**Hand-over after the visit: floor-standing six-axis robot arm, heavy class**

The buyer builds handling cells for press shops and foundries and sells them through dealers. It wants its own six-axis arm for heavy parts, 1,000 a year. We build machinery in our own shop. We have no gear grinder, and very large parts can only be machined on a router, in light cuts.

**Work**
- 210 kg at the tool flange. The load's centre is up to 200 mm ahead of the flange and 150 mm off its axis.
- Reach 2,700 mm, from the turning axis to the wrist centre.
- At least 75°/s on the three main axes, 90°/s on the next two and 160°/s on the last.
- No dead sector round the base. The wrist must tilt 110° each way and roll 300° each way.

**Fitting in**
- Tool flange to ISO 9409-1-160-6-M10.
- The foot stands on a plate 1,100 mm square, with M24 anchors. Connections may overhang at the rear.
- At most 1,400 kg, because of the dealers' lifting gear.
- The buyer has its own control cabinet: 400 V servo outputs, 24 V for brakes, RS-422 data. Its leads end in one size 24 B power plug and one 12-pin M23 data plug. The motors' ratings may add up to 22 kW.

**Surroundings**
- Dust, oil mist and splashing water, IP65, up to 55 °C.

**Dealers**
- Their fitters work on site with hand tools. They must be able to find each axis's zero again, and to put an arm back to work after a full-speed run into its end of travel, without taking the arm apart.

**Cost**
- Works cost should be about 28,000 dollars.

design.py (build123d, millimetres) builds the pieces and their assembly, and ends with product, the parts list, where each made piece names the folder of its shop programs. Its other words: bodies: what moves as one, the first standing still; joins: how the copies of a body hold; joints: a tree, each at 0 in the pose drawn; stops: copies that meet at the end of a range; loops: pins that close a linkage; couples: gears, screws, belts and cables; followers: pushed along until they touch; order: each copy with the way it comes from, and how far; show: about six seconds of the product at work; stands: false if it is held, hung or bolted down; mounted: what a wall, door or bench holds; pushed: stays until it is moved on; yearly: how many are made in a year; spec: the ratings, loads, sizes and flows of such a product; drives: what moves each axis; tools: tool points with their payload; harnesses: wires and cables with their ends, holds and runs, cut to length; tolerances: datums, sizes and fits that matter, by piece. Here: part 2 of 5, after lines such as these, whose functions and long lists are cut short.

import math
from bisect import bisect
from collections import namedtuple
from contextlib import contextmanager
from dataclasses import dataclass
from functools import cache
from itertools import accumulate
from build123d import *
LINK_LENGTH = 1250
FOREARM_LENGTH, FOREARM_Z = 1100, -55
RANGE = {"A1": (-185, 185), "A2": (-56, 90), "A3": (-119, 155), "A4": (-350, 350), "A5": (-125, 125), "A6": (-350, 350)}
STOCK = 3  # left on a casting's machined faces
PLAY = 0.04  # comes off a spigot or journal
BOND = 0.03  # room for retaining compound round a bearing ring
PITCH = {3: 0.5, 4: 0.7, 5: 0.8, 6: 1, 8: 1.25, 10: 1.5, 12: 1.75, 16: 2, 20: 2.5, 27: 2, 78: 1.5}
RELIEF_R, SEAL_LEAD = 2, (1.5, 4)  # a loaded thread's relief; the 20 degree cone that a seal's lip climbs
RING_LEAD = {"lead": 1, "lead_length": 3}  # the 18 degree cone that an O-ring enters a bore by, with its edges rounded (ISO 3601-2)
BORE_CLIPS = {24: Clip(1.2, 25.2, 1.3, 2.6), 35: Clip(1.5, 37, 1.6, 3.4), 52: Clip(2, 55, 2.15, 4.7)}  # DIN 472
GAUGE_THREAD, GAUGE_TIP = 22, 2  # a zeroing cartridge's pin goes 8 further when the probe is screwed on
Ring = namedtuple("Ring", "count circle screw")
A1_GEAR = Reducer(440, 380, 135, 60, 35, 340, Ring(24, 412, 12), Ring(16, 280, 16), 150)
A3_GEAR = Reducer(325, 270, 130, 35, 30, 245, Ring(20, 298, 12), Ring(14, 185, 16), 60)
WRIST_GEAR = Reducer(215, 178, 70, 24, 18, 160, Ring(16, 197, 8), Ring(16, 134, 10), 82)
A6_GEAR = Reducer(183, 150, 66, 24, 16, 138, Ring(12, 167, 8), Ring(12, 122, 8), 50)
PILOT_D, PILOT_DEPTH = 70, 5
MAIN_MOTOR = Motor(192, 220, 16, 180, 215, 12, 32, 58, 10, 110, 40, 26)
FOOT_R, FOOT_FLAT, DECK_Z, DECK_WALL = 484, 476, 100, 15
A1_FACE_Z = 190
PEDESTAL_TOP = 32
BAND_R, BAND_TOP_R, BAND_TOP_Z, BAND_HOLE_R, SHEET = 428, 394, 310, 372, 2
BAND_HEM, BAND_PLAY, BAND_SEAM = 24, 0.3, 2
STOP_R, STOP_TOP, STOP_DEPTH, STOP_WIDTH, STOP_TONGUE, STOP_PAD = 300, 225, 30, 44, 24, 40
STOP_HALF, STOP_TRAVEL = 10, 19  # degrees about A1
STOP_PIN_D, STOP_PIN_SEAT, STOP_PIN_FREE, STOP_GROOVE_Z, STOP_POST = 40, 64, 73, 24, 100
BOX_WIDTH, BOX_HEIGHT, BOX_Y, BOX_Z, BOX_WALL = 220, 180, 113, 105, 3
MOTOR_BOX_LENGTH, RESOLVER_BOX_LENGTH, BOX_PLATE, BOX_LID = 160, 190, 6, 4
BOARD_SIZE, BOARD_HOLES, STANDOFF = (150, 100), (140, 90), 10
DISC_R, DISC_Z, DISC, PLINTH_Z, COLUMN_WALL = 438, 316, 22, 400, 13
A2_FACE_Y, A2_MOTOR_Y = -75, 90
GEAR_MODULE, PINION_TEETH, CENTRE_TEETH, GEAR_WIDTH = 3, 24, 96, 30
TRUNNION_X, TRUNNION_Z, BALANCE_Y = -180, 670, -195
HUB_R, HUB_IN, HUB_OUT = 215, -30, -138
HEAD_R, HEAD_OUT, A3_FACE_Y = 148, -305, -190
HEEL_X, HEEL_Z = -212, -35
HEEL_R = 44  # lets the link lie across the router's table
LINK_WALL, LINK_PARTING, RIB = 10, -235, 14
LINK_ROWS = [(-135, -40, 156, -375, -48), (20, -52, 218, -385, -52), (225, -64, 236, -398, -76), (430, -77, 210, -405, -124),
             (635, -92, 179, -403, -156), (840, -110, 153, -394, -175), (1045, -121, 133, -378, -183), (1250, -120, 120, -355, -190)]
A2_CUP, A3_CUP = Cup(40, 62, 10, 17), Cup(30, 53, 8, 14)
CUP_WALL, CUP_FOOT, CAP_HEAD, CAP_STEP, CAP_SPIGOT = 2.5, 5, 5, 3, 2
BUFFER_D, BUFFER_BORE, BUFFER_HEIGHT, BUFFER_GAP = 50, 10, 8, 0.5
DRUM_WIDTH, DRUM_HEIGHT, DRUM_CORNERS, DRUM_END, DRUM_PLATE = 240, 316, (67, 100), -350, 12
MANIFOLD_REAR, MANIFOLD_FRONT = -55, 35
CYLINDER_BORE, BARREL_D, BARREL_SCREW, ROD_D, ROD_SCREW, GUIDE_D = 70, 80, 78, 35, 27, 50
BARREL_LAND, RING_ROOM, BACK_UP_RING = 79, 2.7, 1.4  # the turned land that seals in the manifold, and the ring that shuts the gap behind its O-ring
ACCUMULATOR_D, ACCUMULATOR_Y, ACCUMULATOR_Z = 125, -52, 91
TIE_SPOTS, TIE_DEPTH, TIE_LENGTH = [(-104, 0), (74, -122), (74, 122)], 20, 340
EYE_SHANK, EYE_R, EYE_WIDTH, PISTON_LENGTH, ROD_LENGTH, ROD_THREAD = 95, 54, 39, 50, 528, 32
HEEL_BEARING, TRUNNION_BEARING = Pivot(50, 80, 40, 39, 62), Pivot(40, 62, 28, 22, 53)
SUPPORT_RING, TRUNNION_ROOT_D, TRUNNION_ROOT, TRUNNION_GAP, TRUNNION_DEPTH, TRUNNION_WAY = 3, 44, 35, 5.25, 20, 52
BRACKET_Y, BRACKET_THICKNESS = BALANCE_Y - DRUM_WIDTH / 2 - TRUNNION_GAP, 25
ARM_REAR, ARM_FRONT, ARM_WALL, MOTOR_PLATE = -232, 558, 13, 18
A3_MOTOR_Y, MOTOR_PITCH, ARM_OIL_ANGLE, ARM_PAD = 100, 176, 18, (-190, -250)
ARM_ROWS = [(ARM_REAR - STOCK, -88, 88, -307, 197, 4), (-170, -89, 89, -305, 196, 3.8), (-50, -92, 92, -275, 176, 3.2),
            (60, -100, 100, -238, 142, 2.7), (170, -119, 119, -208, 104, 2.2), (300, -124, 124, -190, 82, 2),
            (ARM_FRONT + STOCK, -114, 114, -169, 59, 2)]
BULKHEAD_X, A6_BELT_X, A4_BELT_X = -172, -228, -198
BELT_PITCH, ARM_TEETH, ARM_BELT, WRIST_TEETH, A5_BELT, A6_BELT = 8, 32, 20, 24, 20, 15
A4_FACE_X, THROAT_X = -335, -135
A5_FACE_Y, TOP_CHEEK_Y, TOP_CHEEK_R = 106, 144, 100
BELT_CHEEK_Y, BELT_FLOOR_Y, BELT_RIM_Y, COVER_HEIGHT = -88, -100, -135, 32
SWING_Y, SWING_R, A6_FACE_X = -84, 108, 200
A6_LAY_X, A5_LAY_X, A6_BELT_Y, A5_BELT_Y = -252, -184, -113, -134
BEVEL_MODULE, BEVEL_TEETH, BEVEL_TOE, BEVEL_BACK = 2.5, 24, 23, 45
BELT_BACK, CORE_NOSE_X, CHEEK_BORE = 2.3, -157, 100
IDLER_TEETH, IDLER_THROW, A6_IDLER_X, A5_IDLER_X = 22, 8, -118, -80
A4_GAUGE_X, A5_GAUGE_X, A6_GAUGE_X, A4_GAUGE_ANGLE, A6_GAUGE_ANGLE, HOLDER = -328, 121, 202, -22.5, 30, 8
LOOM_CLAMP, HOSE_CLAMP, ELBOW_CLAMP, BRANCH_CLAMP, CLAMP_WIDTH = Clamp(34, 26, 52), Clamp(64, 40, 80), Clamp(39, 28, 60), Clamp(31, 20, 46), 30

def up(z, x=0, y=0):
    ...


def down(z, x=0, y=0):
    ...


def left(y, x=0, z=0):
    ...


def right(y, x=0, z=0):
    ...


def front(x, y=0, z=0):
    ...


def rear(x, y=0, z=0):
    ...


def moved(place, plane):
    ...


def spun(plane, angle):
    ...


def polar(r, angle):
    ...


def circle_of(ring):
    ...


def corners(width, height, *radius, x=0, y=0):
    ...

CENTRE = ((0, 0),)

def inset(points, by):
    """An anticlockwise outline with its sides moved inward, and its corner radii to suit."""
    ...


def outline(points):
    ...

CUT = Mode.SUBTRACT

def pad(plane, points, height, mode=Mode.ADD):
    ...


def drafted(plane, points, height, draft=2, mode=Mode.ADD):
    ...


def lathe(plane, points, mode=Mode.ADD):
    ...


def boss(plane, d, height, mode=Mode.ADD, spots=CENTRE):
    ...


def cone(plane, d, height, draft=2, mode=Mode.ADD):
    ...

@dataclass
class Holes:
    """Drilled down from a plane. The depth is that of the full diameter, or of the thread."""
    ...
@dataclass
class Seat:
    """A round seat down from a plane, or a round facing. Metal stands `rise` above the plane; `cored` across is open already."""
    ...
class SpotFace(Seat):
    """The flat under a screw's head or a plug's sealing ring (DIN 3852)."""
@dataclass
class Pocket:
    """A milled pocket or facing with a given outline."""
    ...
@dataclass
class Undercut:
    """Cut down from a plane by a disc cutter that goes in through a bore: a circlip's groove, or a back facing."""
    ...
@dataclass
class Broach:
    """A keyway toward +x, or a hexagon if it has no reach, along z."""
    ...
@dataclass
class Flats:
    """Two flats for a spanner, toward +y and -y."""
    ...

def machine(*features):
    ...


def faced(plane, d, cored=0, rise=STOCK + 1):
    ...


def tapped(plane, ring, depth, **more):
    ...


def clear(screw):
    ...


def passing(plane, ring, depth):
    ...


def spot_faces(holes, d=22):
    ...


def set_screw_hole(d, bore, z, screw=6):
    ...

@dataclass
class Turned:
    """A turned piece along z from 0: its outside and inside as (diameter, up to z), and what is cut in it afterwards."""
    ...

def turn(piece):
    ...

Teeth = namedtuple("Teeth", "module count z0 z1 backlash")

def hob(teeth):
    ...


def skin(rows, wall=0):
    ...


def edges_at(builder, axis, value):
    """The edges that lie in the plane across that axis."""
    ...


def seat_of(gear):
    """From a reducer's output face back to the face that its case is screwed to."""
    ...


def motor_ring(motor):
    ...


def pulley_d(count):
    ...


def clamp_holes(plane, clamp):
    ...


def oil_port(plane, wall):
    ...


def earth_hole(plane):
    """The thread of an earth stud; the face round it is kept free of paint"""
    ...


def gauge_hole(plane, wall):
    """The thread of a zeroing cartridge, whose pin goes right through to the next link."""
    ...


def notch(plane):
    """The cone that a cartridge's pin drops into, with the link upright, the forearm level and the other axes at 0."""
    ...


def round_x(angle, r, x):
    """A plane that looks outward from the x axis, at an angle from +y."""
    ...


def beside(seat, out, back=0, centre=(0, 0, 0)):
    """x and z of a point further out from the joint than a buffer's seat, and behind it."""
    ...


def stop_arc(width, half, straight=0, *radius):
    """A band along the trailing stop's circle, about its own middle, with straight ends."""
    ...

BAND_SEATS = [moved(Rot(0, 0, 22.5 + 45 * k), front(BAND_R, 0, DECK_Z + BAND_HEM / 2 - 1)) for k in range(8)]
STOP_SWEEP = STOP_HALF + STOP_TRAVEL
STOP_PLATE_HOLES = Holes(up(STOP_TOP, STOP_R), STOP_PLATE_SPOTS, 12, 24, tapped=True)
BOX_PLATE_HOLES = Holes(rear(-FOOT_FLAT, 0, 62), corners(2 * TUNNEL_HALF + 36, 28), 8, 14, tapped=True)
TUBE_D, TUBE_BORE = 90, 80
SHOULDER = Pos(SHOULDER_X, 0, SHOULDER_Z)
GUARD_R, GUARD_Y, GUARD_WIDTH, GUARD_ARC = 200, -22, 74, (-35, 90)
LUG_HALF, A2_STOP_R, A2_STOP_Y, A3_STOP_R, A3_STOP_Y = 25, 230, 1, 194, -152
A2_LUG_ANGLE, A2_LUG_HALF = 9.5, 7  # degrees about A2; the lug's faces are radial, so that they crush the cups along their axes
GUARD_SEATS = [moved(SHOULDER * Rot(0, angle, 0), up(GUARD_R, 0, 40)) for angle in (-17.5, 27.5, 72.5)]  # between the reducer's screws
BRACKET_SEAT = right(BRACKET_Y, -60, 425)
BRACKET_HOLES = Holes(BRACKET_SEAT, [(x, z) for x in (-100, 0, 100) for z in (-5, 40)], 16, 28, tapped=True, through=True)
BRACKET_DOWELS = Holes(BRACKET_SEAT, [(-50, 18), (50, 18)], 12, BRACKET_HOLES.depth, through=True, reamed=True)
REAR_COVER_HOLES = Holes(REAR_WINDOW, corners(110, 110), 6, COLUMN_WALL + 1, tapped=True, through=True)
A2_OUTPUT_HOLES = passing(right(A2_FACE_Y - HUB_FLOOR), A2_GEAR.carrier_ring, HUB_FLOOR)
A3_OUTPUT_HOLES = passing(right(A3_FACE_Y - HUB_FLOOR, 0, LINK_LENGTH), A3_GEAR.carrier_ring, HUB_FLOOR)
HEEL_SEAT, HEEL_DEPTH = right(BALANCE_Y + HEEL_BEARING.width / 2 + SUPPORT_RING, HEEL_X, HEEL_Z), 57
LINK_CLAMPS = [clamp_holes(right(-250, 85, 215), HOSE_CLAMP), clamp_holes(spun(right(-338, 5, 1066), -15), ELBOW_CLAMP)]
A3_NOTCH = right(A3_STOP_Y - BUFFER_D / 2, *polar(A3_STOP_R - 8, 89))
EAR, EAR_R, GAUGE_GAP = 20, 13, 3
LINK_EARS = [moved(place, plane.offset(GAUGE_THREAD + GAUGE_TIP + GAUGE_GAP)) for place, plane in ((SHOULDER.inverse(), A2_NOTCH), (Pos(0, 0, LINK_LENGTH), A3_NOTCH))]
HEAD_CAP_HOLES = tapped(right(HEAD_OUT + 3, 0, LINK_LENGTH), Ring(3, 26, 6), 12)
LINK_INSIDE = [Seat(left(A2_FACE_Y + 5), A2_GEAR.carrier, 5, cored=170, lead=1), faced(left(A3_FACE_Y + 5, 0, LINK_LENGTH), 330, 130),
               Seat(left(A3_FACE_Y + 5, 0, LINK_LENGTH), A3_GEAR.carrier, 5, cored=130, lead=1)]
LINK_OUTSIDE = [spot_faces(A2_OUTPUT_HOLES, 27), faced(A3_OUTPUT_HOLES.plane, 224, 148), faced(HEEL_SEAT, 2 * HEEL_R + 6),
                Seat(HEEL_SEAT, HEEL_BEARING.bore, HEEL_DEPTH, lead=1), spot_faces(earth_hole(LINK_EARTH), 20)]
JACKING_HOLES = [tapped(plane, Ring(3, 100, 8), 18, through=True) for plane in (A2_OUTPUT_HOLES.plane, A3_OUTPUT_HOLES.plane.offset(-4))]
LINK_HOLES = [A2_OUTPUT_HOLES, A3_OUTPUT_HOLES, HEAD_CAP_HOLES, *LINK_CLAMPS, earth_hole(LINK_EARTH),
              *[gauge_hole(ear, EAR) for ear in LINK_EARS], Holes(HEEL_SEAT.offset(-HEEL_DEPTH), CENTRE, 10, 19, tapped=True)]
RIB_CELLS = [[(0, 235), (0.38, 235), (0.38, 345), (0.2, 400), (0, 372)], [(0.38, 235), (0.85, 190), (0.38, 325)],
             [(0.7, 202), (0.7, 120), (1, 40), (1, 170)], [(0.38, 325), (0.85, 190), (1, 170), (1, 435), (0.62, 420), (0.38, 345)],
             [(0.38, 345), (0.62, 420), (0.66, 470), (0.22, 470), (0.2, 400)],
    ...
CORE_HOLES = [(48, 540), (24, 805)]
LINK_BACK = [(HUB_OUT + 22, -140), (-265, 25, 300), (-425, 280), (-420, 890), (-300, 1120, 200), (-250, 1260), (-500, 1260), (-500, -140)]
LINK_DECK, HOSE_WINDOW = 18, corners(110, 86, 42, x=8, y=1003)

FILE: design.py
def link_beam(wall=0, sunk=0, face_radius=10, rows=LINK_ROWS):
    """The beam's D-section, lofted along z. `sunk` sets its flat face back, for the tube under the ribs; the round back keeps an even wall."""
    wires = []
    for z, x0, x1, back, face in rows:
        radius = min((x1 - x0) * 0.44, (face - back) * 0.56) - wall
        x0, x1, back, face = x0 + wall, x1 - wall, back + wall, face - sunk - wall
        inner = min(face_radius - wall, (face - back) * 0.42, (face - back) * 0.98 - radius)
        wires.append(up(z) * outline([(x0, back, radius), (x1, back, radius), (x1, face, inner), (x0, face, inner)]))
    return Solid.make_loft(wires)


def across_link(share, z):
    a, b = next((a, b) for a, b in zip(LINK_ROWS, LINK_ROWS[1:]) if z <= b[0])
    x0, x1 = (a[k] + (b[k] - a[k]) * (z - a[0]) / (b[0] - a[0]) for k in (1, 2))
    return x0 + 8 + share * (x1 - x0 - 16), z


@cache
def link_skin():
    with BuildPart() as link:
        add(link_beam())
        pad(front(-300), LINK_BACK, 600, CUT)
        lathe(spun(right(0), -45), [(0, -HUB_IN), (HUB_R - 2, -HUB_IN, 5), (HUB_R, -HUB_OUT, 24), (0, -HUB_OUT)])
        lathe(spun(right(0, 0, LINK_LENGTH), -90), [(0, -A3_FACE_Y - 5 - STOCK), (HEAD_R - 1, -A3_FACE_Y - 5 - STOCK), (HEAD_R, -LINK_PARTING, 150),
                                                    (HEAD_R - 14, -HEAD_OUT, 18), (0, -HEAD_OUT)])
        heel = right(-84, HEEL_X, HEEL_Z)
        pad(spun(heel, 9), [(60, -109), (60, 109), (-70, 0, HEEL_R + 1)], 44)
        boss(heel.offset(5), 2 * HEEL_R, heel.origin.Y - 5 - HEEL_SEAT.origin.Y + STOCK)
        lug, flare = moved(Rot(0, A2_LUG_ANGLE, 0), left(-100)), math.tan(math.radians(A2_LUG_HALF))
        inner, outer = A2_STOP_R - 26, A2_STOP_R + 20
        pad(lug, [(side * r * flare, r, 3) for side, r in ((-1, inner), (1, inner), (1, outer), (-1, outer))], 124)
        pad(lug.offset(-5), [(-92, 184), (92, 184), (40, 242, 14), (-40, 242, 14)], 72)  # its root spreads the blow along the hub's rim
        pad(left(-200, 0, LINK_LENGTH - A3_STOP_R), corners(2 * LUG_HALF, 46, 6), 70)
        for ear, z in zip(LINK_EARS, (0, LINK_LENGTH)):
            outward = math.degrees(math.atan2(ear.origin.Z - z, ear.origin.X))
            pad(spun(ear, outward), [(-50, -26), (EAR_R, -EAR_R, 12), (EAR_R, EAR_R, 12), (-50, 26)], -EAR)
    return link.part


@cache
def link_room():
    with BuildPart() as room:
        add(link_beam(LINK_WALL, 24, 105))
        boss(right(0), 2 * HUB_R - 10, -HUB_OUT + 1, CUT)
        pad(front(-300), [(0, 1170), (0, 1300), (-400, 1300), (-400, 1085), (-299, 1085), (-270, 1170)], 600, CUT)
        boss(right(0, 0, LINK_LENGTH), 2 * HEAD_R - 28, 400, CUT)
        pad(right(-299, 5, 1088), corners(300, 80), 100, CUT)
        (y0, z0), (y1, z1, _) = LINK_BACK[3:5]
        pad(front(-300), [(y0 + LINK_DECK, z0), (y1 + LINK_DECK, z1), (y0, z1)], 600, CUT)
        pad(right(-100, 85, 215), corners(104, 32, 10), 150, CUT)
    return room.part


@cache
def link_casting():
    with BuildPart() as cells:
        for cell in RIB_CELLS:
            pad(right(-40), [(x, z, 5) for x, z in inset([across_link(*corner) for corner in cell], RIB / 2)], -LINK_PARTING - 42)
        add(link_beam(0, 24, 105), mode=CUT)
        boss(right(0), 2 * HUB_R + 4, 300, CUT)
    with BuildPart() as link:
        add(link_skin())
        add(link_room(), mode=CUT)
        add(cells.part, mode=CUT)
        boss(right(-100), 44, 140, CUT, CORE_HOLES)
        boss(right(-355, 86, 95), 276, 60, CUT)  # blunt lip on the lower mouth
        pad(right(-300), HOSE_WINDOW, 100, CUT)
        for height, mode in ((-40, Mode.ADD), (10, CUT)):  # seat of the upper clamp
            pad(LINK_CLAMPS[1].plane, corners(124, 40, 10, x=-19), height, mode)
        lathe(left(HUB_IN), [(0, 1), (202, 1), (200, -76, 8), (170, -76, 8), (168, A2_FACE_Y + 5 - HUB_IN), (90, A2_FACE_Y + 5 - HUB_IN), (86, -55), (0, -55)], CUT)
        boss(HEEL_SEAT.offset(STOCK), HEEL_BEARING.bore - 2 * STOCK, -HEEL_DEPTH, CUT)
        lathe(A2_OUTPUT_HOLES.plane, [(0, 0), (100, 0), (103, STOCK), (150, STOCK, 4), (156, 300), (0, 300)], CUT)
        lathe(left(A3_FACE_Y, 0, LINK_LENGTH), [(0, 10), (72, 10), (68, -10), (0, -10)], CUT)
        lathe(A3_OUTPUT_HOLES.plane, [(22, 84), (25, -4), (74, -4), (76, STOCK), (114, STOCK), (117, 110), (0, 110), (0, 84)], CUT)
    return link.part


def make_link_arm():
    with BuildPart() as link:
        add(link_casting())
        machine(*JACKING_HOLES, *LINK_INSIDE, *LINK_OUTSIDE, *LINK_HOLES)
    return link.part


# ================================================================ Forearm
A3_SEAT = right(A3_FACE_Y + seat_of(A3_GEAR))
A3_MOTOR_SEAT = left(A3_MOTOR_Y)
A3_SEAL_SEAT = right(-54)
ARM_REAR_FACE, ARM_FRONT_FACE = rear(ARM_REAR, 0, FOREARM_Z), front(ARM_FRONT, 0, FOREARM_Z)
NECK_RING, NECK_PILOT = Ring(12, 148, 12), 120
NECK_DOWELS = Holes(ARM_FRONT_FACE, [(-NECK_RING.circle / 2, 0), (NECK_RING.circle / 2, 0)], 8, 10, reamed=True)
BUFFER_FOOT = LUG_HALF + A3_CUP.height + BUFFER_GAP
A3_BUFFERS = [moved(Rot(0, 90 - RANGE["A3"][1], 0), rear(BUFFER_FOOT, A3_STOP_Y, -A3_STOP_R)),
              moved(Rot(0, 90 - RANGE["A3"][0], 0), front(-BUFFER_FOOT, A3_STOP_Y, -A3_STOP_R))]
PLATE_SPOTS, SLIDE_SPOTS = corners(146, 88), corners(146, 44, y=-22)
PLATE_HOLES = Holes(ARM_REAR_FACE, PLATE_SPOTS, 8, 15, tapped=True)
SLIDE_HOLES = Holes(ARM_REAR_FACE, [(y, side * (MOTOR_PITCH + z)) for side in (-1, 1) for y, z in SLIDE_SPOTS], 8, 18, tapped=True)
PLATE_DOWELS = Holes(ARM_REAR_FACE, [(-73, 88), (73, -88)], 8, 10, reamed=True)
ARM_CLAMPS = [clamp_holes(up(108, 255), ELBOW_CLAMP), clamp_holes(spun(left(A3_MOTOR_Y - 6, -60, 146), 90), ELBOW_CLAMP),
              clamp_holes(left(A3_MOTOR_Y, -195, 45), BRANCH_CLAMP)]
ARM_EARTH = left(87, BULKHEAD_X + 8, FOREARM_Z - 20)
ARM_FILLER, ARM_DRAIN = [oil_port(moved(Rot(0, ARM_OIL_ANGLE, 0), plane), 31) for plane in (up(164, 0, -80), down(-165, 0, -102))]
ARM_RIGHT = [faced(A3_SEAT, 334, 258), Seat(A3_SEAT, A3_GEAR.spigot, 19, cored=262, lead=1)]
ARM_SEAL_BORE, ARM_SHAFT_WAY = Seat(A3_SEAL_SEAT, 62, 9, cored=48, lead=1), Holes(A3_SEAL_SEAT, CENTRE, 50, 16, through=True)
ARM_LEFT = [Pocket(A3_MOTOR_SEAT, corners(204, 204, 20), rise=12), Seat(A3_MOTOR_SEAT, MAIN_MOTOR.pilot, 5, cored=156, lead=1),
            spot_faces(earth_hole(ARM_EARTH), 20)]
ARM_BEHIND = [Pocket(ARM_REAR_FACE, corners(190, 520, 30), rise=STOCK + 1, rim=60), faced(rear(BULKHEAD_X, 0, FOREARM_Z), 112, 84),
              Seat(rear(BULKHEAD_X, 0, FOREARM_Z), 100 + BOND, 32, cored=91, lead=1), PLATE_HOLES, SLIDE_HOLES, PLATE_DOWELS]
ARM_AHEAD = [faced(ARM_FRONT_FACE, 244, 108), NECK_DOWELS, tapped(ARM_FRONT_FACE, NECK_RING, 30, through=True)]
ARM_HOLES = [tapped(A3_SEAT, A3_GEAR.case_ring, 28), tapped(A3_MOTOR_SEAT, motor_ring(MAIN_MOTOR), 22), *ARM_CLAMPS, ARM_FILLER, ARM_DRAIN,
             earth_hole(ARM_EARTH), *[Holes(seat, CENTRE, A3_CUP.stud, A3_CUP.stud_length + 2, tapped=True) for seat in A3_BUFFERS]]
STOP_CARRIER = [beside(A3_BUFFERS[0], -74, -22), (*beside(A3_BUFFERS[0], 29, -4), 10), (*polar(252, 18), 120), (*beside(A3_BUFFERS[1], 29, -4), 10),
                beside(A3_BUFFERS[1], -54, -95)]
STOP_BLOCK = [(*beside(A3_BUFFERS[0], -34), 5), (*beside(A3_BUFFERS[0], 26), 5), (*polar(247, 18), 115), (*beside(A3_BUFFERS[1], 26), 5),
              (*beside(A3_BUFFERS[1], -34), 5)]


@cache
def forearm_skin():
    with BuildPart() as arm:
        add(skin(ARM_ROWS))
        lathe(spun(right(0), -90), [(0, -40), (140, -40, 30), (168, 0), (165, -A3_SEAT.origin.Y + STOCK), (0, -A3_SEAT.origin.Y + STOCK)])
        drafted(left(0), corners(208, 208, 26), A3_MOTOR_Y + STOCK, 3)
        lathe(ARM_FRONT_FACE, [(0, STOCK), (118, STOCK), (118, -16, 4), (108, -26), (0, -26)])
        pad(right(0), STOP_CARRIER, 121)
        pad(right(A3_NOTCH.origin.Y), STOP_BLOCK, -62)
        pad(ARM_CLAMPS[0].plane, corners(86, 40, 10), -40)
        pad(ARM_CLAMPS[1].plane, corners(84, 40, 10), -ARM_CLAMPS[1].plane.origin.Y)
        pad(ARM_CLAMPS[2].plane, corners(BRANCH_CLAMP.span + 18, 36, 10), -20)
        drafted(left(0, *ARM_PAD), corners(56, 60, 16), 94, 2)  # pad low on the flank, and the rib that leads to it
        drafted(spun(left(0, -95, -222), -16), corners(170, 22, 10), 90, 2)
    return arm.part


@cache
def forearm_room():
    """The core: the room between the end flanges, and its ways out"""
    with BuildPart() as room:
        add(skin(ARM_ROWS, ARM_WALL))
        lathe(spun(right(0), -90), [(0, -26), (130, -26, 20), (153, 4), (152, 80), (0, 80)])
        pad(right(-ARM_WALL), inset(STOP_CARRIER, ARM_WALL), 121 - 2 * ARM_WALL - 4)
        pad(ARM_REAR_FACE.offset(-24), corners(300, 600), 40, CUT)
        pad(ARM_FRONT_FACE.offset(-30), corners(300, 300), 40, CUT)
        pad(rear(BULKHEAD_X - STOCK, 0, FOREARM_Z), corners(200, 130), -23, CUT)
        boss(front(BULKHEAD_X, 0, FOREARM_Z), 120, 37, CUT)
        lathe(right(-38), [(0, 0), (140, 0), (160, 44), (0, 44)], CUT)
        boss(right(-82), 330, 60, CUT)
        pad(A3_MOTOR_SEAT.offset(-24), corners(196, 196, 24), 60, CUT)
        boss(A3_MOTOR_SEAT.offset(-36), 30, 20, CUT, circle_of(motor_ring(MAIN_MOTOR)))
        pad(ARM_REAR_FACE.offset(-30), corners(116, 456, 50), 30 + STOCK)
        boss(rear(BULKHEAD_X + 40, 0, FOREARM_Z), 93, 50)
        boss(ARM_FRONT_FACE.offset(STOCK), NECK_PILOT - 6, -40)
        boss(A3_MOTOR_SEAT.offset(STOCK), 160, -50)
        lathe(right(0), [(0, 54), (137, 54, 3), (137, 107), (132, 110), (132, -A3_SEAT.origin.Y + STOCK),
                         (0, -A3_SEAT.origin.Y + STOCK)])  # oil stands 6 deep all round the reducer
    return room.part

@cache
def forearm_casting():
    with BuildPart() as arm:
        add(forearm_skin())
        add(forearm_room(), mode=CUT)
    return arm.part


def make_forearm():
    with BuildPart() as arm:
        add(forearm_casting())
        machine(*ARM_RIGHT, ARM_SEAL_BORE, ARM_SHAFT_WAY, *ARM_LEFT, *ARM_BEHIND, *ARM_AHEAD, spot_faces(ARM_FILLER), *ARM_HOLES)
    return arm.part


# ================================================================ Wrist neck, along z from the forearm's end
NECK_LENGTH = FOREARM_LENGTH + A4_FACE_X - seat_of(WRIST_GEAR) - ARM_FRONT
NECK_FLANGE = 26
NECK_PLACE = front(ARM_FRONT - FOREARM_LENGTH).location
A4_HOLDER_SEAT, A4_HOLDER_SPOTS = round_x(A4_GAUGE_ANGLE, 108, A4_GAUGE_X), [(-58, 0), (-72, 0)]
NECK_HOLDER_HOLES = Holes(moved(NECK_PLACE.inverse(), A4_HOLDER_SEAT), A4_HOLDER_SPOTS, 5, 10, tapped=True)
NECK_FLAT = Pocket(NECK_HOLDER_HOLES.plane, corners(50, 64, 7, x=-58), rise=STOCK + 1)
NECK_SCREW_SEATS = SpotFace(up(NECK_FLANGE), 26, rise=STOCK + 1, spots=circle_of(NECK_RING))
NECK_AHEAD = [faced(up(NECK_LENGTH), 228, 162), Seat(up(NECK_LENGTH), WRIST_GEAR.spigot, 40, cored=167, lead=1),
              tapped(up(NECK_LENGTH), WRIST_GEAR.case_ring, 20)]
NECK_BEHIND = [faced(down(0), 240, 108), passing(down(0), NECK_RING, NECK_FLANGE + STOCK),
               Holes(down(0), NECK_DOWELS.spots, 8, NECK_FLANGE + STOCK, through=True, reamed=True)]
NECK_STEPS = [(111.8, NECK_LENGTH - 46), (110.5, NECK_LENGTH - 45), (110.1, NECK_LENGTH - 23), (108.8, NECK_LENGTH - 22)]  # two rings behind the reducer
NECK_SECTION = [(NECK_PILOT / 2 - 3, -STOCK), (114, -STOCK), *NECK_STEPS, (108.3, NECK_LENGTH + STOCK), (84, NECK_LENGTH + STOCK), (86, NECK_LENGTH - 34, 4),
                (100, NECK_LENGTH - 52, 10), (102, NECK_FLANGE + STOCK, 8), (NECK_PILOT / 2 - 3, NECK_FLANGE + STOCK)]


@cache
def neck_casting():
    with BuildPart() as neck:
        lathe(Plane.XY, NECK_SECTION)
    return neck.part


def make_wrist_neck():
    with BuildPart() as neck:
        add(neck_casting())
        machine(*NECK_AHEAD, *NECK_BEHIND, NECK_FLAT, NECK_HOLDER_HOLES, NECK_SCREW_SEATS)
    return neck.part


# ================================================================ Wrist fork and its belt cover
# The flanks lie inside the A4 reducer's screw circle: turned in line with each screw, they let a straight driver by.
FORK_ROWS = [(A4_FACE_X - STOCK, -87, 87, -87, 87, 2), (-312, -89, 89, -88, 88, 2), (-250, -122, 122, -91, 91, 2.6), (-180, -131, 140, -92, 92, 3.1),
             (-100, -131, 143, -90, 90, 3.6), (-20, -128, 140, -84, 84, 4)]
BELT_CASE = [(-303, -65, 46), (94, -103, 93), (94, 103, 93), (-303, 65, 46)]
BELT_WALL, THROAT_OFFSET = 13, 104
FORK_ROOM = [(-299, -120), (-223, -120), (-147, -12, 20), (-147, 12, 20), (-223, 120), (-299, 120)]
LAY_MIDDLE, LAY_SPAN, LAY_BLOCK_R = (A6_LAY_X + A5_LAY_X) / 2, A5_LAY_X - A6_LAY_X, 34
LAY_WINDOW = corners(LAY_SPAN + 2 * LAY_BLOCK_R, 2 * LAY_BLOCK_R, LAY_BLOCK_R)
LAY_HOLES = Holes(right(BELT_FLOOR_Y, LAY_MIDDLE), corners(50, 88), 6, 12, tapped=True)
JOURNAL_RING, JOURNAL_D, JOURNAL_FLANGE_D = Ring(6, 100, 6), 85, 114
COVER_SPOTS = [(87.5, 0), (-296.5, 0), *[(x, side * z) for x, z in ((52, 70), (-40, 83.5), (-145, 73.5), (-250, 63.5)) for side in (-1, 1)]]
COVER_HOLES = Holes(right(BELT_RIM_Y), COVER_SPOTS, 5, 12, tapped=True)
A5_OUTPUT_HOLES = passing(left(TOP_CHEEK_Y - 9), WRIST_GEAR.carrier_ring, TOP_CHEEK_Y - 9 - A5_FACE_Y)
A5_BUFFERS = [moved(Rot(0, RANGE["A5"][0], 0), down(THROAT_OFFSET, 150)), moved(Rot(0, RANGE["A5"][1], 0), up(-THROAT_OFFSET, 150))]
FORK_OIL = [oil_port(left(138, -175), 13), oil_port(down(-90.5, -222, 10), 13)]
A5_NOTCH = left(95, A5_GAUGE_X)
A5_EAR = A5_NOTCH.offset(GAUGE_THREAD + GAUGE_TIP + GAUGE_GAP)
BELT_DRAIN = oil_port(moved(Pos(-200, -112, -74.9) * Rot(0, 5.5, 0), down(0)), BELT_WALL + 2)  # shows and lets out oil that has passed a seal
FORK_HOLES = [*FORK_OIL, BELT_DRAIN, notch(round_x(A4_GAUGE_ANGLE, 89.5, A4_GAUGE_X)), gauge_hole(A5_EAR, 12)]
CORE_NOSE_SEAT = Holes(rear(CORE_NOSE_X - 8), CENTRE, 24, 9, reamed=True)
IDLER_Z = (pulley_d(WRIST_TEETH) - pulley_d(IDLER_TEETH)) / 2 + IDLER_THROW
IDLER_HOLES = [Holes(right(BELT_FLOOR_Y, A6_IDLER_X - IDLER_THROW, IDLER_Z), CENTRE, 6, 13, tapped=True),
               Holes(spun(right(BELT_FLOOR_Y, A5_IDLER_X + IDLER_THROW, IDLER_Z), 180), CENTRE, 6, 12, tapped=True, through=True)]
FORK_BELT_SIDE = [Pocket(right(BELT_RIM_Y), inset(BELT_CASE, -4), rise=STOCK + 1, rim=24),
                  Pocket(right(BELT_FLOOR_Y), inset(BELT_CASE, BELT_WALL + 1), rise=STOCK + 1),
                  Seat(right(BELT_FLOOR_Y), JOURNAL_D, 13, cored=JOURNAL_D - 8, lead=0.5), Pocket(LAY_HOLES.plane, LAY_WINDOW, 42, rim=4),
                  LAY_HOLES, tapped(right(BELT_FLOOR_Y), JOURNAL_RING, 12, through=True), COVER_HOLES, *IDLER_HOLES]
FORK_TOP_SIDE = [Seat(left(TOP_CHEEK_Y), 158, 9, cored=CHEEK_BORE - 8),
                 Seat(A5_OUTPUT_HOLES.plane, CHEEK_BORE, A5_OUTPUT_HOLES.depth + STOCK + 1, cored=CHEEK_BORE - 8, lead=0.5),
                 Undercut(left(A5_FACE_Y), WRIST_GEAR.carrier + 8, 10, CHEEK_BORE), A5_OUTPUT_HOLES]
FORK_BEHIND = [faced(rear(A4_FACE_X), 184, 60), Seat(rear(A4_FACE_X), 80.4, 8, cored=62), Seat(rear(A4_FACE_X + 8), PILOT_D, 42, cored=62, lead=0.5),
               tapped(rear(A4_FACE_X), WRIST_GEAR.carrier_ring, 23), CORE_NOSE_SEAT]


@cache
def fork_skin():
    swing = RANGE["A5"][1]
    tip = (-THROAT_X * math.sin(math.radians(swing)) - THROAT_OFFSET) / -math.cos(math.radians(swing))
    x, z = polar(200, swing)
    with BuildPart() as gap:
        pad(right(A5_FACE_Y + 3), [(THROAT_X, -tip, 34), (THROAT_X + x, -tip - z), (200, -tip - z), (200, tip + z), (THROAT_X + x, tip + z), (THROAT_X, tip, 34)],
            A5_FACE_Y + 3 - BELT_CHEEK_Y)
        fillet([e for y in (A5_FACE_Y + 3, BELT_CHEEK_Y) for e in edges_at(gap, Axis.Y, y) if e.center().X < -100], 30)
    with BuildPart() as fork:
        add(skin(FORK_ROWS))
        pad(right(BELT_CHEEK_Y + 25), BELT_CASE, BELT_CHEEK_Y + 25 - BELT_RIM_Y + STOCK)
        lathe(spun(left(0), 180), [(0, A5_FACE_Y), (TOP_CHEEK_R, A5_FACE_Y), (TOP_CHEEK_R, TOP_CHEEK_Y, 10), (0, TOP_CHEEK_Y)])
        add(gap.part, mode=CUT)
        boss(left(A5_FACE_Y - STOCK), WRIST_GEAR.carrier + 6, 10)
        pad(A5_EAR, [(-30, -20), (11, -11, 10), (11, 11, 10), (-30, 20)], -12)
    return fork.part


@cache
def fork_casting():
    with BuildPart() as room:  # for the bevel gears
        add(skin(FORK_ROWS, 12))
        pad(right(200), FORK_ROOM, 260, Mode.INTERSECT)
        boss(front(A4_FACE_X), PILOT_D + 24, 44, CUT)
        boss(CORE_NOSE_SEAT.plane, 36, -30, CUT)
    with BuildPart() as fork:
        add(fork_skin())
        pad(right(BELT_FLOOR_Y - STOCK), inset(BELT_CASE, BELT_WALL), 50, CUT)
        pad(right(-55, LAY_MIDDLE), inset(LAY_WINDOW, STOCK), 55, CUT)
        add(room.part, mode=CUT)
        boss(rear(A6_LAY_X), PILOT_D - 6, 100, CUT)
        boss(right(BELT_CHEEK_Y + 1), JOURNAL_D - 6, 20, CUT)
        boss(left(A5_FACE_Y - 5), CHEEK_BORE - 6, 50, CUT)
    return fork.part


def make_wrist_fork():
    with BuildPart() as fork:
        add(fork_casting())
        machine(*FORK_BELT_SIDE, *FORK_TOP_SIDE, *FORK_BEHIND, *map(spot_faces, FORK_OIL), *FORK_HOLES)
    return fork.part


COVER_SEAT_Z = 10
COVER_UNDER = [Pocket(down(0), inset(BELT_CASE, -4), rise=STOCK + 1, rim=24), Holes(down(0), COVER_SPOTS, clear(5), COVER_HEIGHT, through=True)]
COVER_OVER = [Seat(up(COVER_SEAT_Z), 17, rise=COVER_HEIGHT - COVER_SEAT_Z, spots=COVER_SPOTS)]


@cache
def cover_casting():
    with BuildPart() as room:
        drafted(up(-STOCK), inset(BELT_CASE, BELT_WALL), COVER_HEIGHT + STOCK - 5.5, 8)
        boss(up(-STOCK), 24, COVER_HEIGHT, CUT, COVER_SPOTS)
    with BuildPart() as cover:
        extrude(up(-STOCK) * Face(outline(BELT_CASE)), amount=COVER_HEIGHT + STOCK, taper=1.5)
        fillet(edges_at(cover, Axis.Z, COVER_HEIGHT), 20)
        add(room.part, mode=CUT)
    return cover.part


def make_belt_cover():
    with BuildPart() as cover:
        add(cover_casting())
        machine(*COVER_UNDER, *COVER_OVER)
    return cover.part


# ================================================================ Swing housing
A5_SEAT, A6_SEAT = left(A5_FACE_Y - seat_of(WRIST_GEAR)), front(A6_FACE_X - seat_of(A6_GEAR))
NOSE_R, NOSE_FLOOR_X = 93, 130
NOSE_PADS = [side(way * 86, 112) for side, way in ((up, 1), (down, -1))]
# The bevel gears and both reducers share one fill of oil, through these ways beside the pinion's bearings
OIL_WAYS = Holes(front(NOSE_FLOOR_X), [(0, -51), (0, 51), (-42, 0)], 16, 62, through=True)
SWING_OIL = [oil_port(rear(1.5 - SWING_R, 15), 14), *[oil_port(plane.offset(-1), 30) for plane in NOSE_PADS]]
A6_HOLDER_SEAT, A6_HOLDER_SPOTS = round_x(A6_GAUGE_ANGLE, NOSE_R - 1, A6_GAUGE_X), [(-49, 0), (-61, 0)]
SWING_FLAT = Pocket(A6_HOLDER_SEAT, corners(44, 44, 7, x=-52), rise=STOCK + 1)
SWING_HOLES = [OIL_WAYS, *SWING_OIL, Holes(A6_HOLDER_SEAT, A6_HOLDER_SPOTS, 5, 10, tapped=True), notch(A5_NOTCH)]
PINION_CLIP_X, JOURNAL_SEAL = BEVEL_BACK + 58.1, 8
SWING_TOP = [faced(A5_SEAT, 220, 166, rise=32), Seat(A5_SEAT, WRIST_GEAR.spigot, 33, cored=171, lead=1), tapped(A5_SEAT, WRIST_GEAR.case_ring, 19)]
SWING_UNDER = [faced(right(SWING_Y), 150, 98), Seat(right(SWING_Y), 110 + BOND, 20.5 + JOURNAL_SEAL, cored=102, lead=1)]
SWING_AHEAD = [faced(A6_SEAT, 194, 138), Seat(A6_SEAT, A6_GEAR.spigot, 29, cored=143, lead=1),
               Seat(front(NOSE_FLOOR_X), 35 + BOND, NOSE_FLOOR_X - BEVEL_BACK, cored=27, lead=0.5), Seat(front(BEVEL_BACK), 31, 5, cored=27),
               Undercut(front(PINION_CLIP_X + BORE_CLIPS[35].groove_width), BORE_CLIPS[35].groove_d, BORE_CLIPS[35].groove_width, 35),
               tapped(A6_SEAT, A6_GEAR.case_ring, 16)]


@cache
def swing_skin():
    with BuildPart() as swing:
        lathe(left(0), [(0, SWING_Y - STOCK), (68, SWING_Y - STOCK), (70, -74), (SWING_R, -42, 75), (SWING_R, A5_SEAT.origin.Y + STOCK), (0, A5_SEAT.origin.Y + STOCK)])
        lathe(spun(front(0), 180), [(0, 40), (60, 40), (66, 98, 30), (NOSE_R, 134, 6), (NOSE_R, A6_SEAT.origin.X + STOCK), (0, A6_SEAT.origin.X + STOCK)])
        for plane in NOSE_PADS:
            drafted(plane.offset(-40), corners(58, 68, 18), 40, 8)
        cone(A5_NOTCH.offset(-30), 22, 30, 5)
    return swing.part


@cache
def swing_casting():
    with BuildPart() as room:
        lathe(left(0), [(0, -90), (52, -90), (52, -52), (78, -52, 8), (95, -36, 36), (95, 26, 6), (86, 36), (86, 80), (0, 80)])
        boss(front(BEVEL_BACK - 4), 56, 74, CUT)
    with BuildPart() as swing:
        add(swing_skin())
        add(room.part, mode=CUT)
        boss(front(NOSE_FLOOR_X), A6_GEAR.spigot - 6, 40, CUT)
        boss(front(BEVEL_BACK - 4), 29, NOSE_FLOOR_X, CUT)
    return swing.part


def make_swing_housing():
    with BuildPart() as swing:
        add(swing_casting())
        machine(*SWING_TOP, *SWING_UNDER, *SWING_AHEAD, SWING_FLAT, *map(spot_faces, SWING_OIL), *SWING_HOLES)
    return swing.part


# ================================================================ Gears and shafts of the main axes
def keyway(motor, z0, z1):
    return Broach(z0, z1, motor.key, motor.shaft / 2 + 3.3)


SPLINE_MODULE, SPLINE_TEETH, SPLINE_LENGTH = 2, 16, 30
CENTRE_RING = Ring(8, 125, 8)
A1_BORE, TUBE_LENGTH = 104, PLINTH_Z - A1_FACE_Z + PEDESTAL_TOP
CABLE_TUBE = Turned([(TUBE_D - PLAY, PEDESTAL_TOP), (A1_BORE - 0.3, PEDESTAL_TOP + 16), (TUBE_D, TUBE_LENGTH)], [(TUBE_BORE, TUBE_LENGTH)],
                    grooves=[(A1_BORE - 3, PEDESTAL_TOP + 6.5, PEDESTAL_TOP + 9.5)], edge=1.5)
# The A1 gears run at 11 m/s and need quality 7. With no gear grinder in the shop they are finish-hobbed in tempered steel and never quenched;
# their flanks bear 720 MPa, against 345 at the rated torque and 545 at the peak
A1_PINION = Turned([(56, 31), (GEAR_MODULE * (PINION_TEETH + 2), 64)], [(MAIN_MOTOR.shaft, 64)], [keyway(MAIN_MOTOR, 0, 64), set_screw_hole(56, MAIN_MOTOR.shaft, 14)])
A1_PINION_TEETH = Teeth(GEAR_MODULE, PINION_TEETH, 31, 64, 0.1)
CENTRE_GEAR = Turned([(170, 4), (GEAR_MODULE * (CENTRE_TEETH + 2), 4 + GEAR_WIDTH)], [(A1_GEAR.input_d, 4), (100, 18), (250, 4 + GEAR_WIDTH)], [passing(up(18), CENTRE_RING, 14)])
CENTRE_GEAR_TEETH = Teeth(GEAR_MODULE, CENTRE_TEETH, 4, 4 + GEAR_WIDTH, 0.1)


def input_shaft(length, track=0):
    """A socket for the motor's shaft, and a spline for the reducer behind a run-out for the hob.
    A seal's track on the socket stands above the set screw's hole, so that the lip passes clear of it."""
    start, tip, raised = length - SPLINE_LENGTH, SPLINE_MODULE * (SPLINE_TEETH + 2), [(track, 28)] * bool(track)
    shaft = Turned([*raised, (50, 58), *[(40, start - 24)] * (start > 82), (tip, length)], [(MAIN_MOTOR.shaft, 52), (0, length)],
                   [keyway(MAIN_MOTOR, 0, 48), set_screw_hole(50, MAIN_MOTOR.shaft, 35)], grooves=[(26, start - 24, start)], leads=[(*step, *SEAL_LEAD) for step in raised])
    return shaft, Teeth(SPLINE_MODULE, SPLINE_TEETH, start, length, 0.05)


A2_INPUT_SHAFT, A2_SPLINE = input_shaft(112, track=55)
A3_INPUT_SHAFT, A3_SPLINE = input_shaft(242)


def turned(piece, teeth=None):
    with BuildPart() as part:
        turn(piece)
        if teeth:
            hob(teeth)
    return part.part


def make_cable_tube():
    return turned(CABLE_TUBE)


def make_a1_pinion():
    return turned(A1_PINION, A1_PINION_TEETH)


def make_a1_centre_gear():
    return turned(CENTRE_GEAR, CENTRE_GEAR_TEETH)


def make_a2_input_shaft():
    return turned(A2_INPUT_SHAFT, A2_SPLINE)


def make_a3_input_shaft():
    return turned(A3_INPUT_SHAFT, A3_SPLINE)


# ================================================================ Trailing stop of A1
# The pin carries the stop on to a pad at 185 degrees, and the pad bears on the end of the groove in the casting.
# With the band's halves off, all of it is in reach: a set screw holds the pin by its groove, and a thread in its end takes a puller.
STOP_PIN = Turned([(STOP_PIN_D - PLAY, STOP_PIN_SEAT + STOP_PIN_FREE)], [], [Holes(up(STOP_PIN_SEAT + STOP_PIN_FREE), CENTRE, 12, 18, tapped=True)],
                  reliefs=[(STOP_PIN_D - 5, STOP_GROOVE_Z - 6, STOP_GROOVE_Z + 6)], edge=1)
STOP_FOOT, STOP_HEIGHT, STOP_PLATE = STOP_DEPTH - 0.4, 73, 15
STOP_STEPS = [(stop_arc(STOP_WIDTH, STOP_HALF), STOP_FOOT), (stop_arc(STOP_TONGUE, STOP_HALF), STOP_HEIGHT)]


def make_stop_pin():
    return turned(STOP_PIN)


def make_trailing_stop():
    with BuildPart() as stop:
        for points, height in STOP_STEPS:
            pad(Plane.XY, points, height)
    return stop.part


# ================================================================ End stops of A2 and A3
# The buffer takes a touch at jogging speed. From full speed, with the rated load and no brake, the cup's wall folds; cup, cap and buffer are then renewed.
# The A2 cup takes 3,800 J in 30 mm at up to 157 kN, the A3 cup 1,900 J in 20 mm at up to 124 kN. Their studs differ, so neither fits the other's place.
def crush_cup(cup):
    """Its rim bears on the cap's head, or on the first step if its bore takes the second."""
    foot = cup.stud_length + CUP_FOOT
    rim = cup.stud_length + cup.height - BUFFER_HEIGHT - CAP_HEAD - CAP_STEP * (cup.bore < A2_CUP.bore)
    relief = cup.stud_length - 2 * PITCH[cup.stud]
    return Turned([(cup.stud, cup.stud_length), (BUFFER_D, foot), (cup.bore + 2 * CUP_WALL, rim)], [(0, foot), (cup.bore, rim)],
                  grooves=[(cup.stud - 1.5 * PITCH[cup.stud], relief, cup.stud_length)], threads=[(cup.stud, 0, relief)], edge=0.3,
                  leads=[(cup.stud, 0, 1, 1)])


A2_CRUSH_CUP, A3_CRUSH_CUP = crush_cup(A2_CUP), crush_cup(A3_CUP)
CAP_SHOULDER = CAP_SPIGOT + CAP_HEAD
CUP_CAP = Turned([(BUFFER_BORE - 2 * PLAY, CAP_SPIGOT), (BUFFER_D, CAP_SHOULDER), (A2_CUP.bore - 2 * PLAY, CAP_SHOULDER + CAP_STEP),
                  (A3_CUP.bore - 2 * PLAY, CAP_SHOULDER + 2 * CAP_STEP)])


def make_a2_crush_cup():
    return turned(A2_CRUSH_CUP)


def make_a3_crush_cup():
    return turned(A3_CRUSH_CUP)


def make_cup_cap():
    return turned(CUP_CAP)


# ================================================================ Sheet and plate
@dataclass
class Flat:
    """Cut from sheet: an outline, windows, round holes as (diameter, spots), and what is machined afterwards."""
    thickness: float
    points: list
    windows: list = ()
    holes: list = ()
    cuts: list = ()


def flat(piece):
    with BuildPart() as part:
        pad(Plane.XY, piece.points, piece.thickness)
        for window in piece.windows:
            pad(Plane.XY, window, piece.thickness, CUT)
        for d, spots in piece.holes:
            boss(Plane.XY, d, piece.thickness, CUT, spots)
        machine(*piece.cuts)
    return part.part


BOX_OUTLINE, BOX_SPOTS = corners(BOX_WIDTH, BOX_HEIGHT, 12), corners(BOX_WIDTH - 20, BOX_HEIGHT - 20)
BOX_PLATE_SPOTS = [(y, BOX_Z - BOX_PLATE_HOLES.plane.origin.Z + z) for y, z in BOX_PLATE_HOLES.spots]
GROMMET_Y, GROMMET_Z, GROMMET_D, GROMMET_BORES = 55, 56, 40, (29, 17)
MOTOR_SOCKET_AT, MOTOR_SOCKET_SPOTS, DATA_SOCKET_AT = (-20, 40), corners(130, 32), (0, -68)
MODULE_XS, MODULE_PINS, FRAME_EARTH_X = [15 * k - 37.5 for k in range(6)], [(x, y) for x in (-3.75, 3.75) for y in (-10, 0, 10)], 50
STOP_COVER = Flat(STOP_PLATE, stop_arc(STOP_POST + 4, STOP_SWEEP, STOP_PAD + 24, 10), [stop_arc(STOP_TONGUE + 3, STOP_SWEEP, STOP_PAD, 4)],
                  cuts=[Holes(up(STOP_PLATE), STOP_PLATE_HOLES.spots, clear(12), STOP_PLATE, through=True)])
# The carrier holds the harness clamp in the tunnel, and draws out with the connector plate
CARRIER, CARRIER_Z = (145, 70, 10), 71
CARRIER_CLAMP = Holes(spun(down(0, CARRIER[0] - 19), 90), clamp_holes(Plane.XY, LOOM_CLAMP).spots, 6, CARRIER[2], tapped=True, through=True)
CARRIER_END = Holes(rear(0, 0, CARRIER[2] / 2), [(-20, 0), (20, 0)], 5, 12, tapped=True)
CARRIER_SPOTS = [(y, BOX_Z - CARRIER_Z - CARRIER[2] / 2) for y, _ in CARRIER_END.spots]
PLATE_EARTH_SPOTS, LID_EARTH_SPOT = [(150, -55), (60, -55), (100, -55)], (50, -45)
CONNECTOR_PLATE = Flat(BOX_PLATE, corners(2 * BOX_Y + BOX_WIDTH, BOX_HEIGHT, 12), [],
                       [(GROMMET_D, [(side * GROMMET_Y, BOX_Z - GROMMET_Z) for side in (-1, 1)]), (clear(8), BOX_PLATE_SPOTS),
                        (clear(6), [(x + side * BOX_Y, y) for side in (-1, 1) for x, y in BOX_SPOTS])],
                       [Holes(up(BOX_PLATE), CARRIER_SPOTS, clear(5), BOX_PLATE, through=True),
                        Holes(up(BOX_PLATE), PLATE_EARTH_SPOTS, 6, BOX_PLATE, tapped=True, through=True)])
MOTOR_LID = Flat(BOX_LID, BOX_OUTLINE, [corners(112, 36, 4, x=MOTOR_SOCKET_AT[0], y=MOTOR_SOCKET_AT[1])],  # cut-out of a size 24 B housing
                 [(clear(6), BOX_SPOTS)],
                 [Holes(up(BOX_LID, *MOTOR_SOCKET_AT), MOTOR_SOCKET_SPOTS, 4, BOX_LID, tapped=True, through=True),
                  Holes(up(BOX_LID), [LID_EARTH_SPOT], 6, BOX_LID, tapped=True, through=True)])
RESOLVER_LID = Flat(BOX_LID, BOX_OUTLINE, [], [(clear(6), BOX_SPOTS)],
                    [Holes(up(BOX_LID), [DATA_SOCKET_AT], 20, BOX_LID, tapped=True, through=True, fine=True),
                     Holes(up(BOX_LID), corners(*BOARD_HOLES), 3, BOX_LID, tapped=True, through=True)])
REAR_COVER = Flat(SHEET, corners(126, 126, 12), [], [(clear(6), REAR_COVER_HOLES.spots)])
ELBOW_CAP = Flat(SHEET, corners(230, 230, 115), [], [(clear(6), HEAD_CAP_HOLES.spots)])
BRACKET_EYE = (TRUNNION_X - BRACKET_SEAT.origin.X, TRUNNION_Z - BRACKET_SEAT.origin.Z)
TRUNNION_BRACKET = Flat(BRACKET_THICKNESS, [(-150, -30, 14), (215, -30, 14), (-186, 398, 58)], [], [(TRUNNION_WAY, [BRACKET_EYE])],
                        [Seat(down(0, *BRACKET_EYE), TRUNNION_BEARING.d, TRUNNION_DEPTH, cored=TRUNNION_WAY, lead=1),
                         Holes(down(0), [(x, -y) for x, y in BRACKET_HOLES.spots], clear(16), BRACKET_THICKNESS, through=True),
                         Holes(down(0), [(x, -y) for x, y in BRACKET_DOWELS.spots], 12, BRACKET_THICKNESS, through=True, reamed=True),
                         Holes(down(0), corners(260, 44, y=-8), 12, BRACKET_THICKNESS, tapped=True, through=True)])  # for the right-hand fork pocket


def gauge_holder(spots):
    """A strap that carries a zeroing cartridge across a reducer."""
    length = 15 - spots[-1][0]
    return Flat(HOLDER, corners(length, 18, 4, x=8 - length / 2),
                cuts=[Holes(up(HOLDER), spots, clear(5), HOLDER, through=True), Holes(up(HOLDER), CENTRE, 8, HOLDER, tapped=True, through=True)])


def make_a4_gauge_holder():
    return flat(gauge_holder(A4_HOLDER_SPOTS))


def make_a6_gauge_holder():
    return flat(gauge_holder(A6_HOLDER_SPOTS))


def make_clamp_carrier():
    return flat(Flat(CARRIER[2], corners(*CARRIER[:2], x=CARRIER[0] / 2), cuts=[CARRIER_CLAMP, CARRIER_END]))

def make_stop_cover():
    return flat(STOP_COVER)


def make_connector_plate():
    return flat(CONNECTOR_PLATE)


def make_motor_box_lid():
    return flat(MOTOR_LID)


def make_resolver_box_lid():
    return flat(RESOLVER_LID)


def make_column_cover():
    return flat(REAR_COVER)


def make_elbow_cap():
    return flat(ELBOW_CAP)


def make_trunnion_bracket():
    return flat(TRUNNION_BRACKET)


BAND_BEND = 6
BAND_HOLES = [Holes(seat, CENTRE, 7, SHEET + 0.5, through=True) for seat in BAND_SEATS[:4]]
BAND_OUTSIDE = [(BAND_HOLE_R, DECK_Z), (BAND_R, DECK_Z), (BAND_R, DECK_Z + BAND_HEM + 2, 20), (BAND_TOP_R, BAND_TOP_Z, BAND_BEND + SHEET), (BAND_HOLE_R, BAND_TOP_Z)]
BAND_INSIDE = [(BAND_HOLE_R, BAND_TOP_Z - SHEET), *inset(BAND_OUTSIDE, SHEET)[3:1:-1], (BAND_R - SHEET, DECK_Z)]


def make_base_band():
    """One of two like halves, which come off sideways. Its straight hem stands on the base's milled ledge, round the register."""
    with BuildPart() as band:
        lathe(Plane.XY, BAND_OUTSIDE[1:] + BAND_INSIDE)
        pad(right(BAND_SEAM / 2), corners(3 * BAND_R, 3 * BAND_R), 2 * BAND_R, CUT)
        machine(*BAND_HOLES)
    return band.part


def make_shoulder_guard():
    with BuildPart() as guard:
        with BuildSketch(Plane.YZ.rotated((0, GUARD_ARC[0], 0))):
            with Locations((GUARD_Y, GUARD_R)):
                Rectangle(GUARD_WIDTH, SHEET, align=Align.MIN)
        revolve(axis=Axis.Y, revolution_arc=GUARD_ARC[1] - GUARD_ARC[0])
        machine(*[Holes(moved(SHOULDER.inverse(), seat), CENTRE, 7, 1, through=True, rise=SHEET + 1) for seat in GUARD_SEATS])
    return guard.part


# ================================================================ Sawn sections
def hollow_section(points, wall, spots, lobe, hole):
    """The section of an extruded tube with a screw channel at each spot."""
    with BuildSketch() as section:
        add(Face(outline(points), [outline(inset(points, wall))]))
        with Locations(*spots):
            Circle(lobe / 2)
            Circle(hole / 2, mode=CUT)
    return section.sketch


HATCH = front(BOX_WIDTH / 2, 0, MOTOR_BOX_LENGTH / 2)  # in the outer side of the motor box
HATCH_WINDOW, HATCH_HOLES = Pocket(HATCH, corners(96, 96, 12), BOX_WALL + 1), Holes(HATCH, corners(122, 110), 6, 9, tapped=True)
HATCH_COVER = Flat(SHEET, corners(144, 132, 10), [], [(clear(6), HATCH_HOLES.spots)])


def box_section(hatch=False):
    with BuildSketch() as section:
        add(hollow_section(BOX_OUTLINE, BOX_WALL, BOX_SPOTS, 17, 5))
        if hatch:  # two lands for its screws
            with Locations(*[(BOX_WIDTH / 2 - 8.5, y) for y, _ in HATCH_HOLES.spots[:2]]):
                RectangleRounded(15, 13, 1.5)
    return section.sketch


def box_threads(length):
    return [Holes(face, BOX_SPOTS, 6, 14, tapped=True) for face in (down(0), up(length))]


def box(length, hatch=False):
    with BuildPart() as part:
        extrude(box_section(hatch), amount=length, dir=(0, 0, 1))
        machine(*box_threads(length), *[HATCH_WINDOW, HATCH_HOLES] * hatch)
    return part.part


def make_motor_box():
    return box(MOTOR_BOX_LENGTH, hatch=True)


def make_motor_box_cover():
    return flat(HATCH_COVER)


def make_resolver_box():
    return box(RESOLVER_BOX_LENGTH)


# ================================================================ Counterbalance, along x from its trunnions to the heel
# Oil on the rod's side of the piston pulls on the heel. The stroke of 254 mm drives 0.73 l through the galleries into the two accumulators.
# A quick stroke warms the gas to 183 bar. The bursting disc opens at 250 bar, where the barrel carries 190 MPa.
# The barrel is screwed into the manifold, inside its O-ring, so the thread takes the pressure on its end.
# Casing, end plate and tie rods are a cover, and carry no pressure.
DRUM = [(y, z, DRUM_CORNERS[y > 0]) for y, z in corners(DRUM_WIDTH, DRUM_HEIGHT)]
ACCUMULATOR_SPOTS = [(ACCUMULATOR_Y, side * ACCUMULATOR_Z) for side in (-1, 1)]
CASING_LENGTH, BARREL_SEAT, BARREL_NOSE, BARREL_CUP, CHAMBER_END = MANIFOLD_REAR - DRUM_END, 16, 20, 4, 3
BARREL_END = MANIFOLD_REAR + BARREL_SEAT + BARREL_NOSE
CASING_RIB, CASING_RIB_PITCH = 2.5, 38
GALLERY_X, GALLERY_R, GALLERY_ANGLE = -10, 150, round(math.degrees(math.atan2(-ACCUMULATOR_Y, ACCUMULATOR_Z)))
GALLERY_MOUTHS = [round_x(side * (90 + GALLERY_ANGLE), GALLERY_R, GALLERY_X) for side in (1, -1)]
GALLERY_WELLS = [Seat(mouth, 36, rise=24) for mouth in GALLERY_MOUTHS]
FRONT_PORTS = Holes(front(MANIFOLD_FRONT), [polar(60, side * (90 + GALLERY_ANGLE)) for side in (1, -1)], 14, 14, tapped=True, fine=True)  # gauge and bursting disc
ACCUMULATOR_PORTS = Holes(rear(MANIFOLD_REAR), ACCUMULATOR_SPOTS, 18, 18, tapped=True, fine=True)
BARREL_THREAD = Seat(rear(BARREL_END - BARREL_NOSE), BARREL_SCREW, BARREL_NOSE)
BARREL_RELIEF = Undercut(rear(BARREL_END - 4), BARREL_SCREW + 0.6, 4, BARREL_SCREW - PITCH[BARREL_SCREW])
MANIFOLD_BEHIND = [Seat(rear(MANIFOLD_REAR), BARREL_LAND, BARREL_SEAT, **RING_LEAD), BARREL_THREAD, Seat(rear(BARREL_END), 62, CHAMBER_END - BARREL_END),
                   Seat(rear(CHAMBER_END), GUIDE_D, MANIFOLD_FRONT - CHAMBER_END + 1, **RING_LEAD),
                   Holes(rear(MANIFOLD_REAR), TIE_SPOTS, 12, TIE_DEPTH, tapped=True), ACCUMULATOR_PORTS]
MANIFOLD_SIDES = [Seat(plane, TRUNNION_ROOT_D, TRUNNION_ROOT, lead=1) for plane in (left(DRUM_WIDTH / 2), right(-DRUM_WIDTH / 2))]
MANIFOLD_PORTS = [FRONT_PORTS, Holes(FRONT_PORTS.plane, FRONT_PORTS.spots, 6, MANIFOLD_FRONT - GALLERY_X),
                  Holes(ACCUMULATOR_PORTS.plane, ACCUMULATOR_SPOTS, 12, GALLERY_X - MANIFOLD_REAR),
                  *[hole for mouth in GALLERY_MOUTHS for hole in (Holes(mouth, CENTRE, 12.5, GALLERY_R - 28, through=True), oil_port(mouth, 14))]]
END_PLATE_CUTS = [Seat(up(DRUM_PLATE), BARREL_D + 0.2, BARREL_CUP), Holes(up(DRUM_PLATE), TIE_SPOTS, clear(12), DRUM_PLATE, through=True),
                  Holes(up(DRUM_PLATE - BARREL_CUP), CENTRE, 14, DRUM_PLATE - BARREL_CUP, tapped=True, through=True, fine=True)]  # for the breather behind the piston
GAS_HOLE = 40  # lets the charging adapter reach each accumulator's valve
BARREL_LENGTH = BARREL_END - DRUM_END + BARREL_CUP - 1
BARREL_STEP = BARREL_LENGTH - BARREL_NOSE - 1
BARREL_GROOVE = (BARREL_LAND - 3, BARREL_STEP - 5 - RING_ROOM - BACK_UP_RING, BARREL_STEP - 5)  # for a 2 mm cord, with the back-up ring on its air side
BARREL = Turned([(BARREL_D, BARREL_STEP - BARREL_SEAT), (BARREL_LAND - 0.1, BARREL_STEP), (BARREL_SCREW, BARREL_LENGTH)], [(CYLINDER_BORE, BARREL_LENGTH)],
                [Flats(75, 6, 22)], edge=1, grooves=[BARREL_GROOVE, (BARREL_SCREW - 2.3, BARREL_STEP, BARREL_STEP + 4)],
                threads=[(BARREL_SCREW, BARREL_STEP + 4, BARREL_LENGTH)], leads=[(BARREL_LAND - 0.1, BARREL_STEP, 0.4, 1)])
GUIDE_GROOVES, SEAL_GROOVE = [(CYLINDER_BORE - 3.1, z, z + 4) for z in (15, 41)], (CYLINDER_BORE - 10, 26, 34)  # ISO 10766 and ISO 5597
# Piston and eye are drawn on to the rod's shoulders with 350 N m, which gives 70 kN against the pull of 19 to 53 kN. The piston's thread is blind, so no oil passes it.
PISTON = Turned([(56, 10), (CYLINDER_BORE - 0.5, PISTON_LENGTH)], [], [Holes(up(PISTON_LENGTH), CENTRE, ROD_SCREW, ROD_THREAD + 1, tapped=True), Flats(46, 0, 10)],
                grooves=[*GUIDE_GROOVES, SEAL_GROOVE], edge=1)
ROD_ENDS, ROD_RELIEF = ROD_LENGTH + 2 * ROD_THREAD, 6
ROD_SHOULDER, ROD_NECK = ROD_ENDS - ROD_THREAD, ROD_ENDS - ROD_THREAD - 24
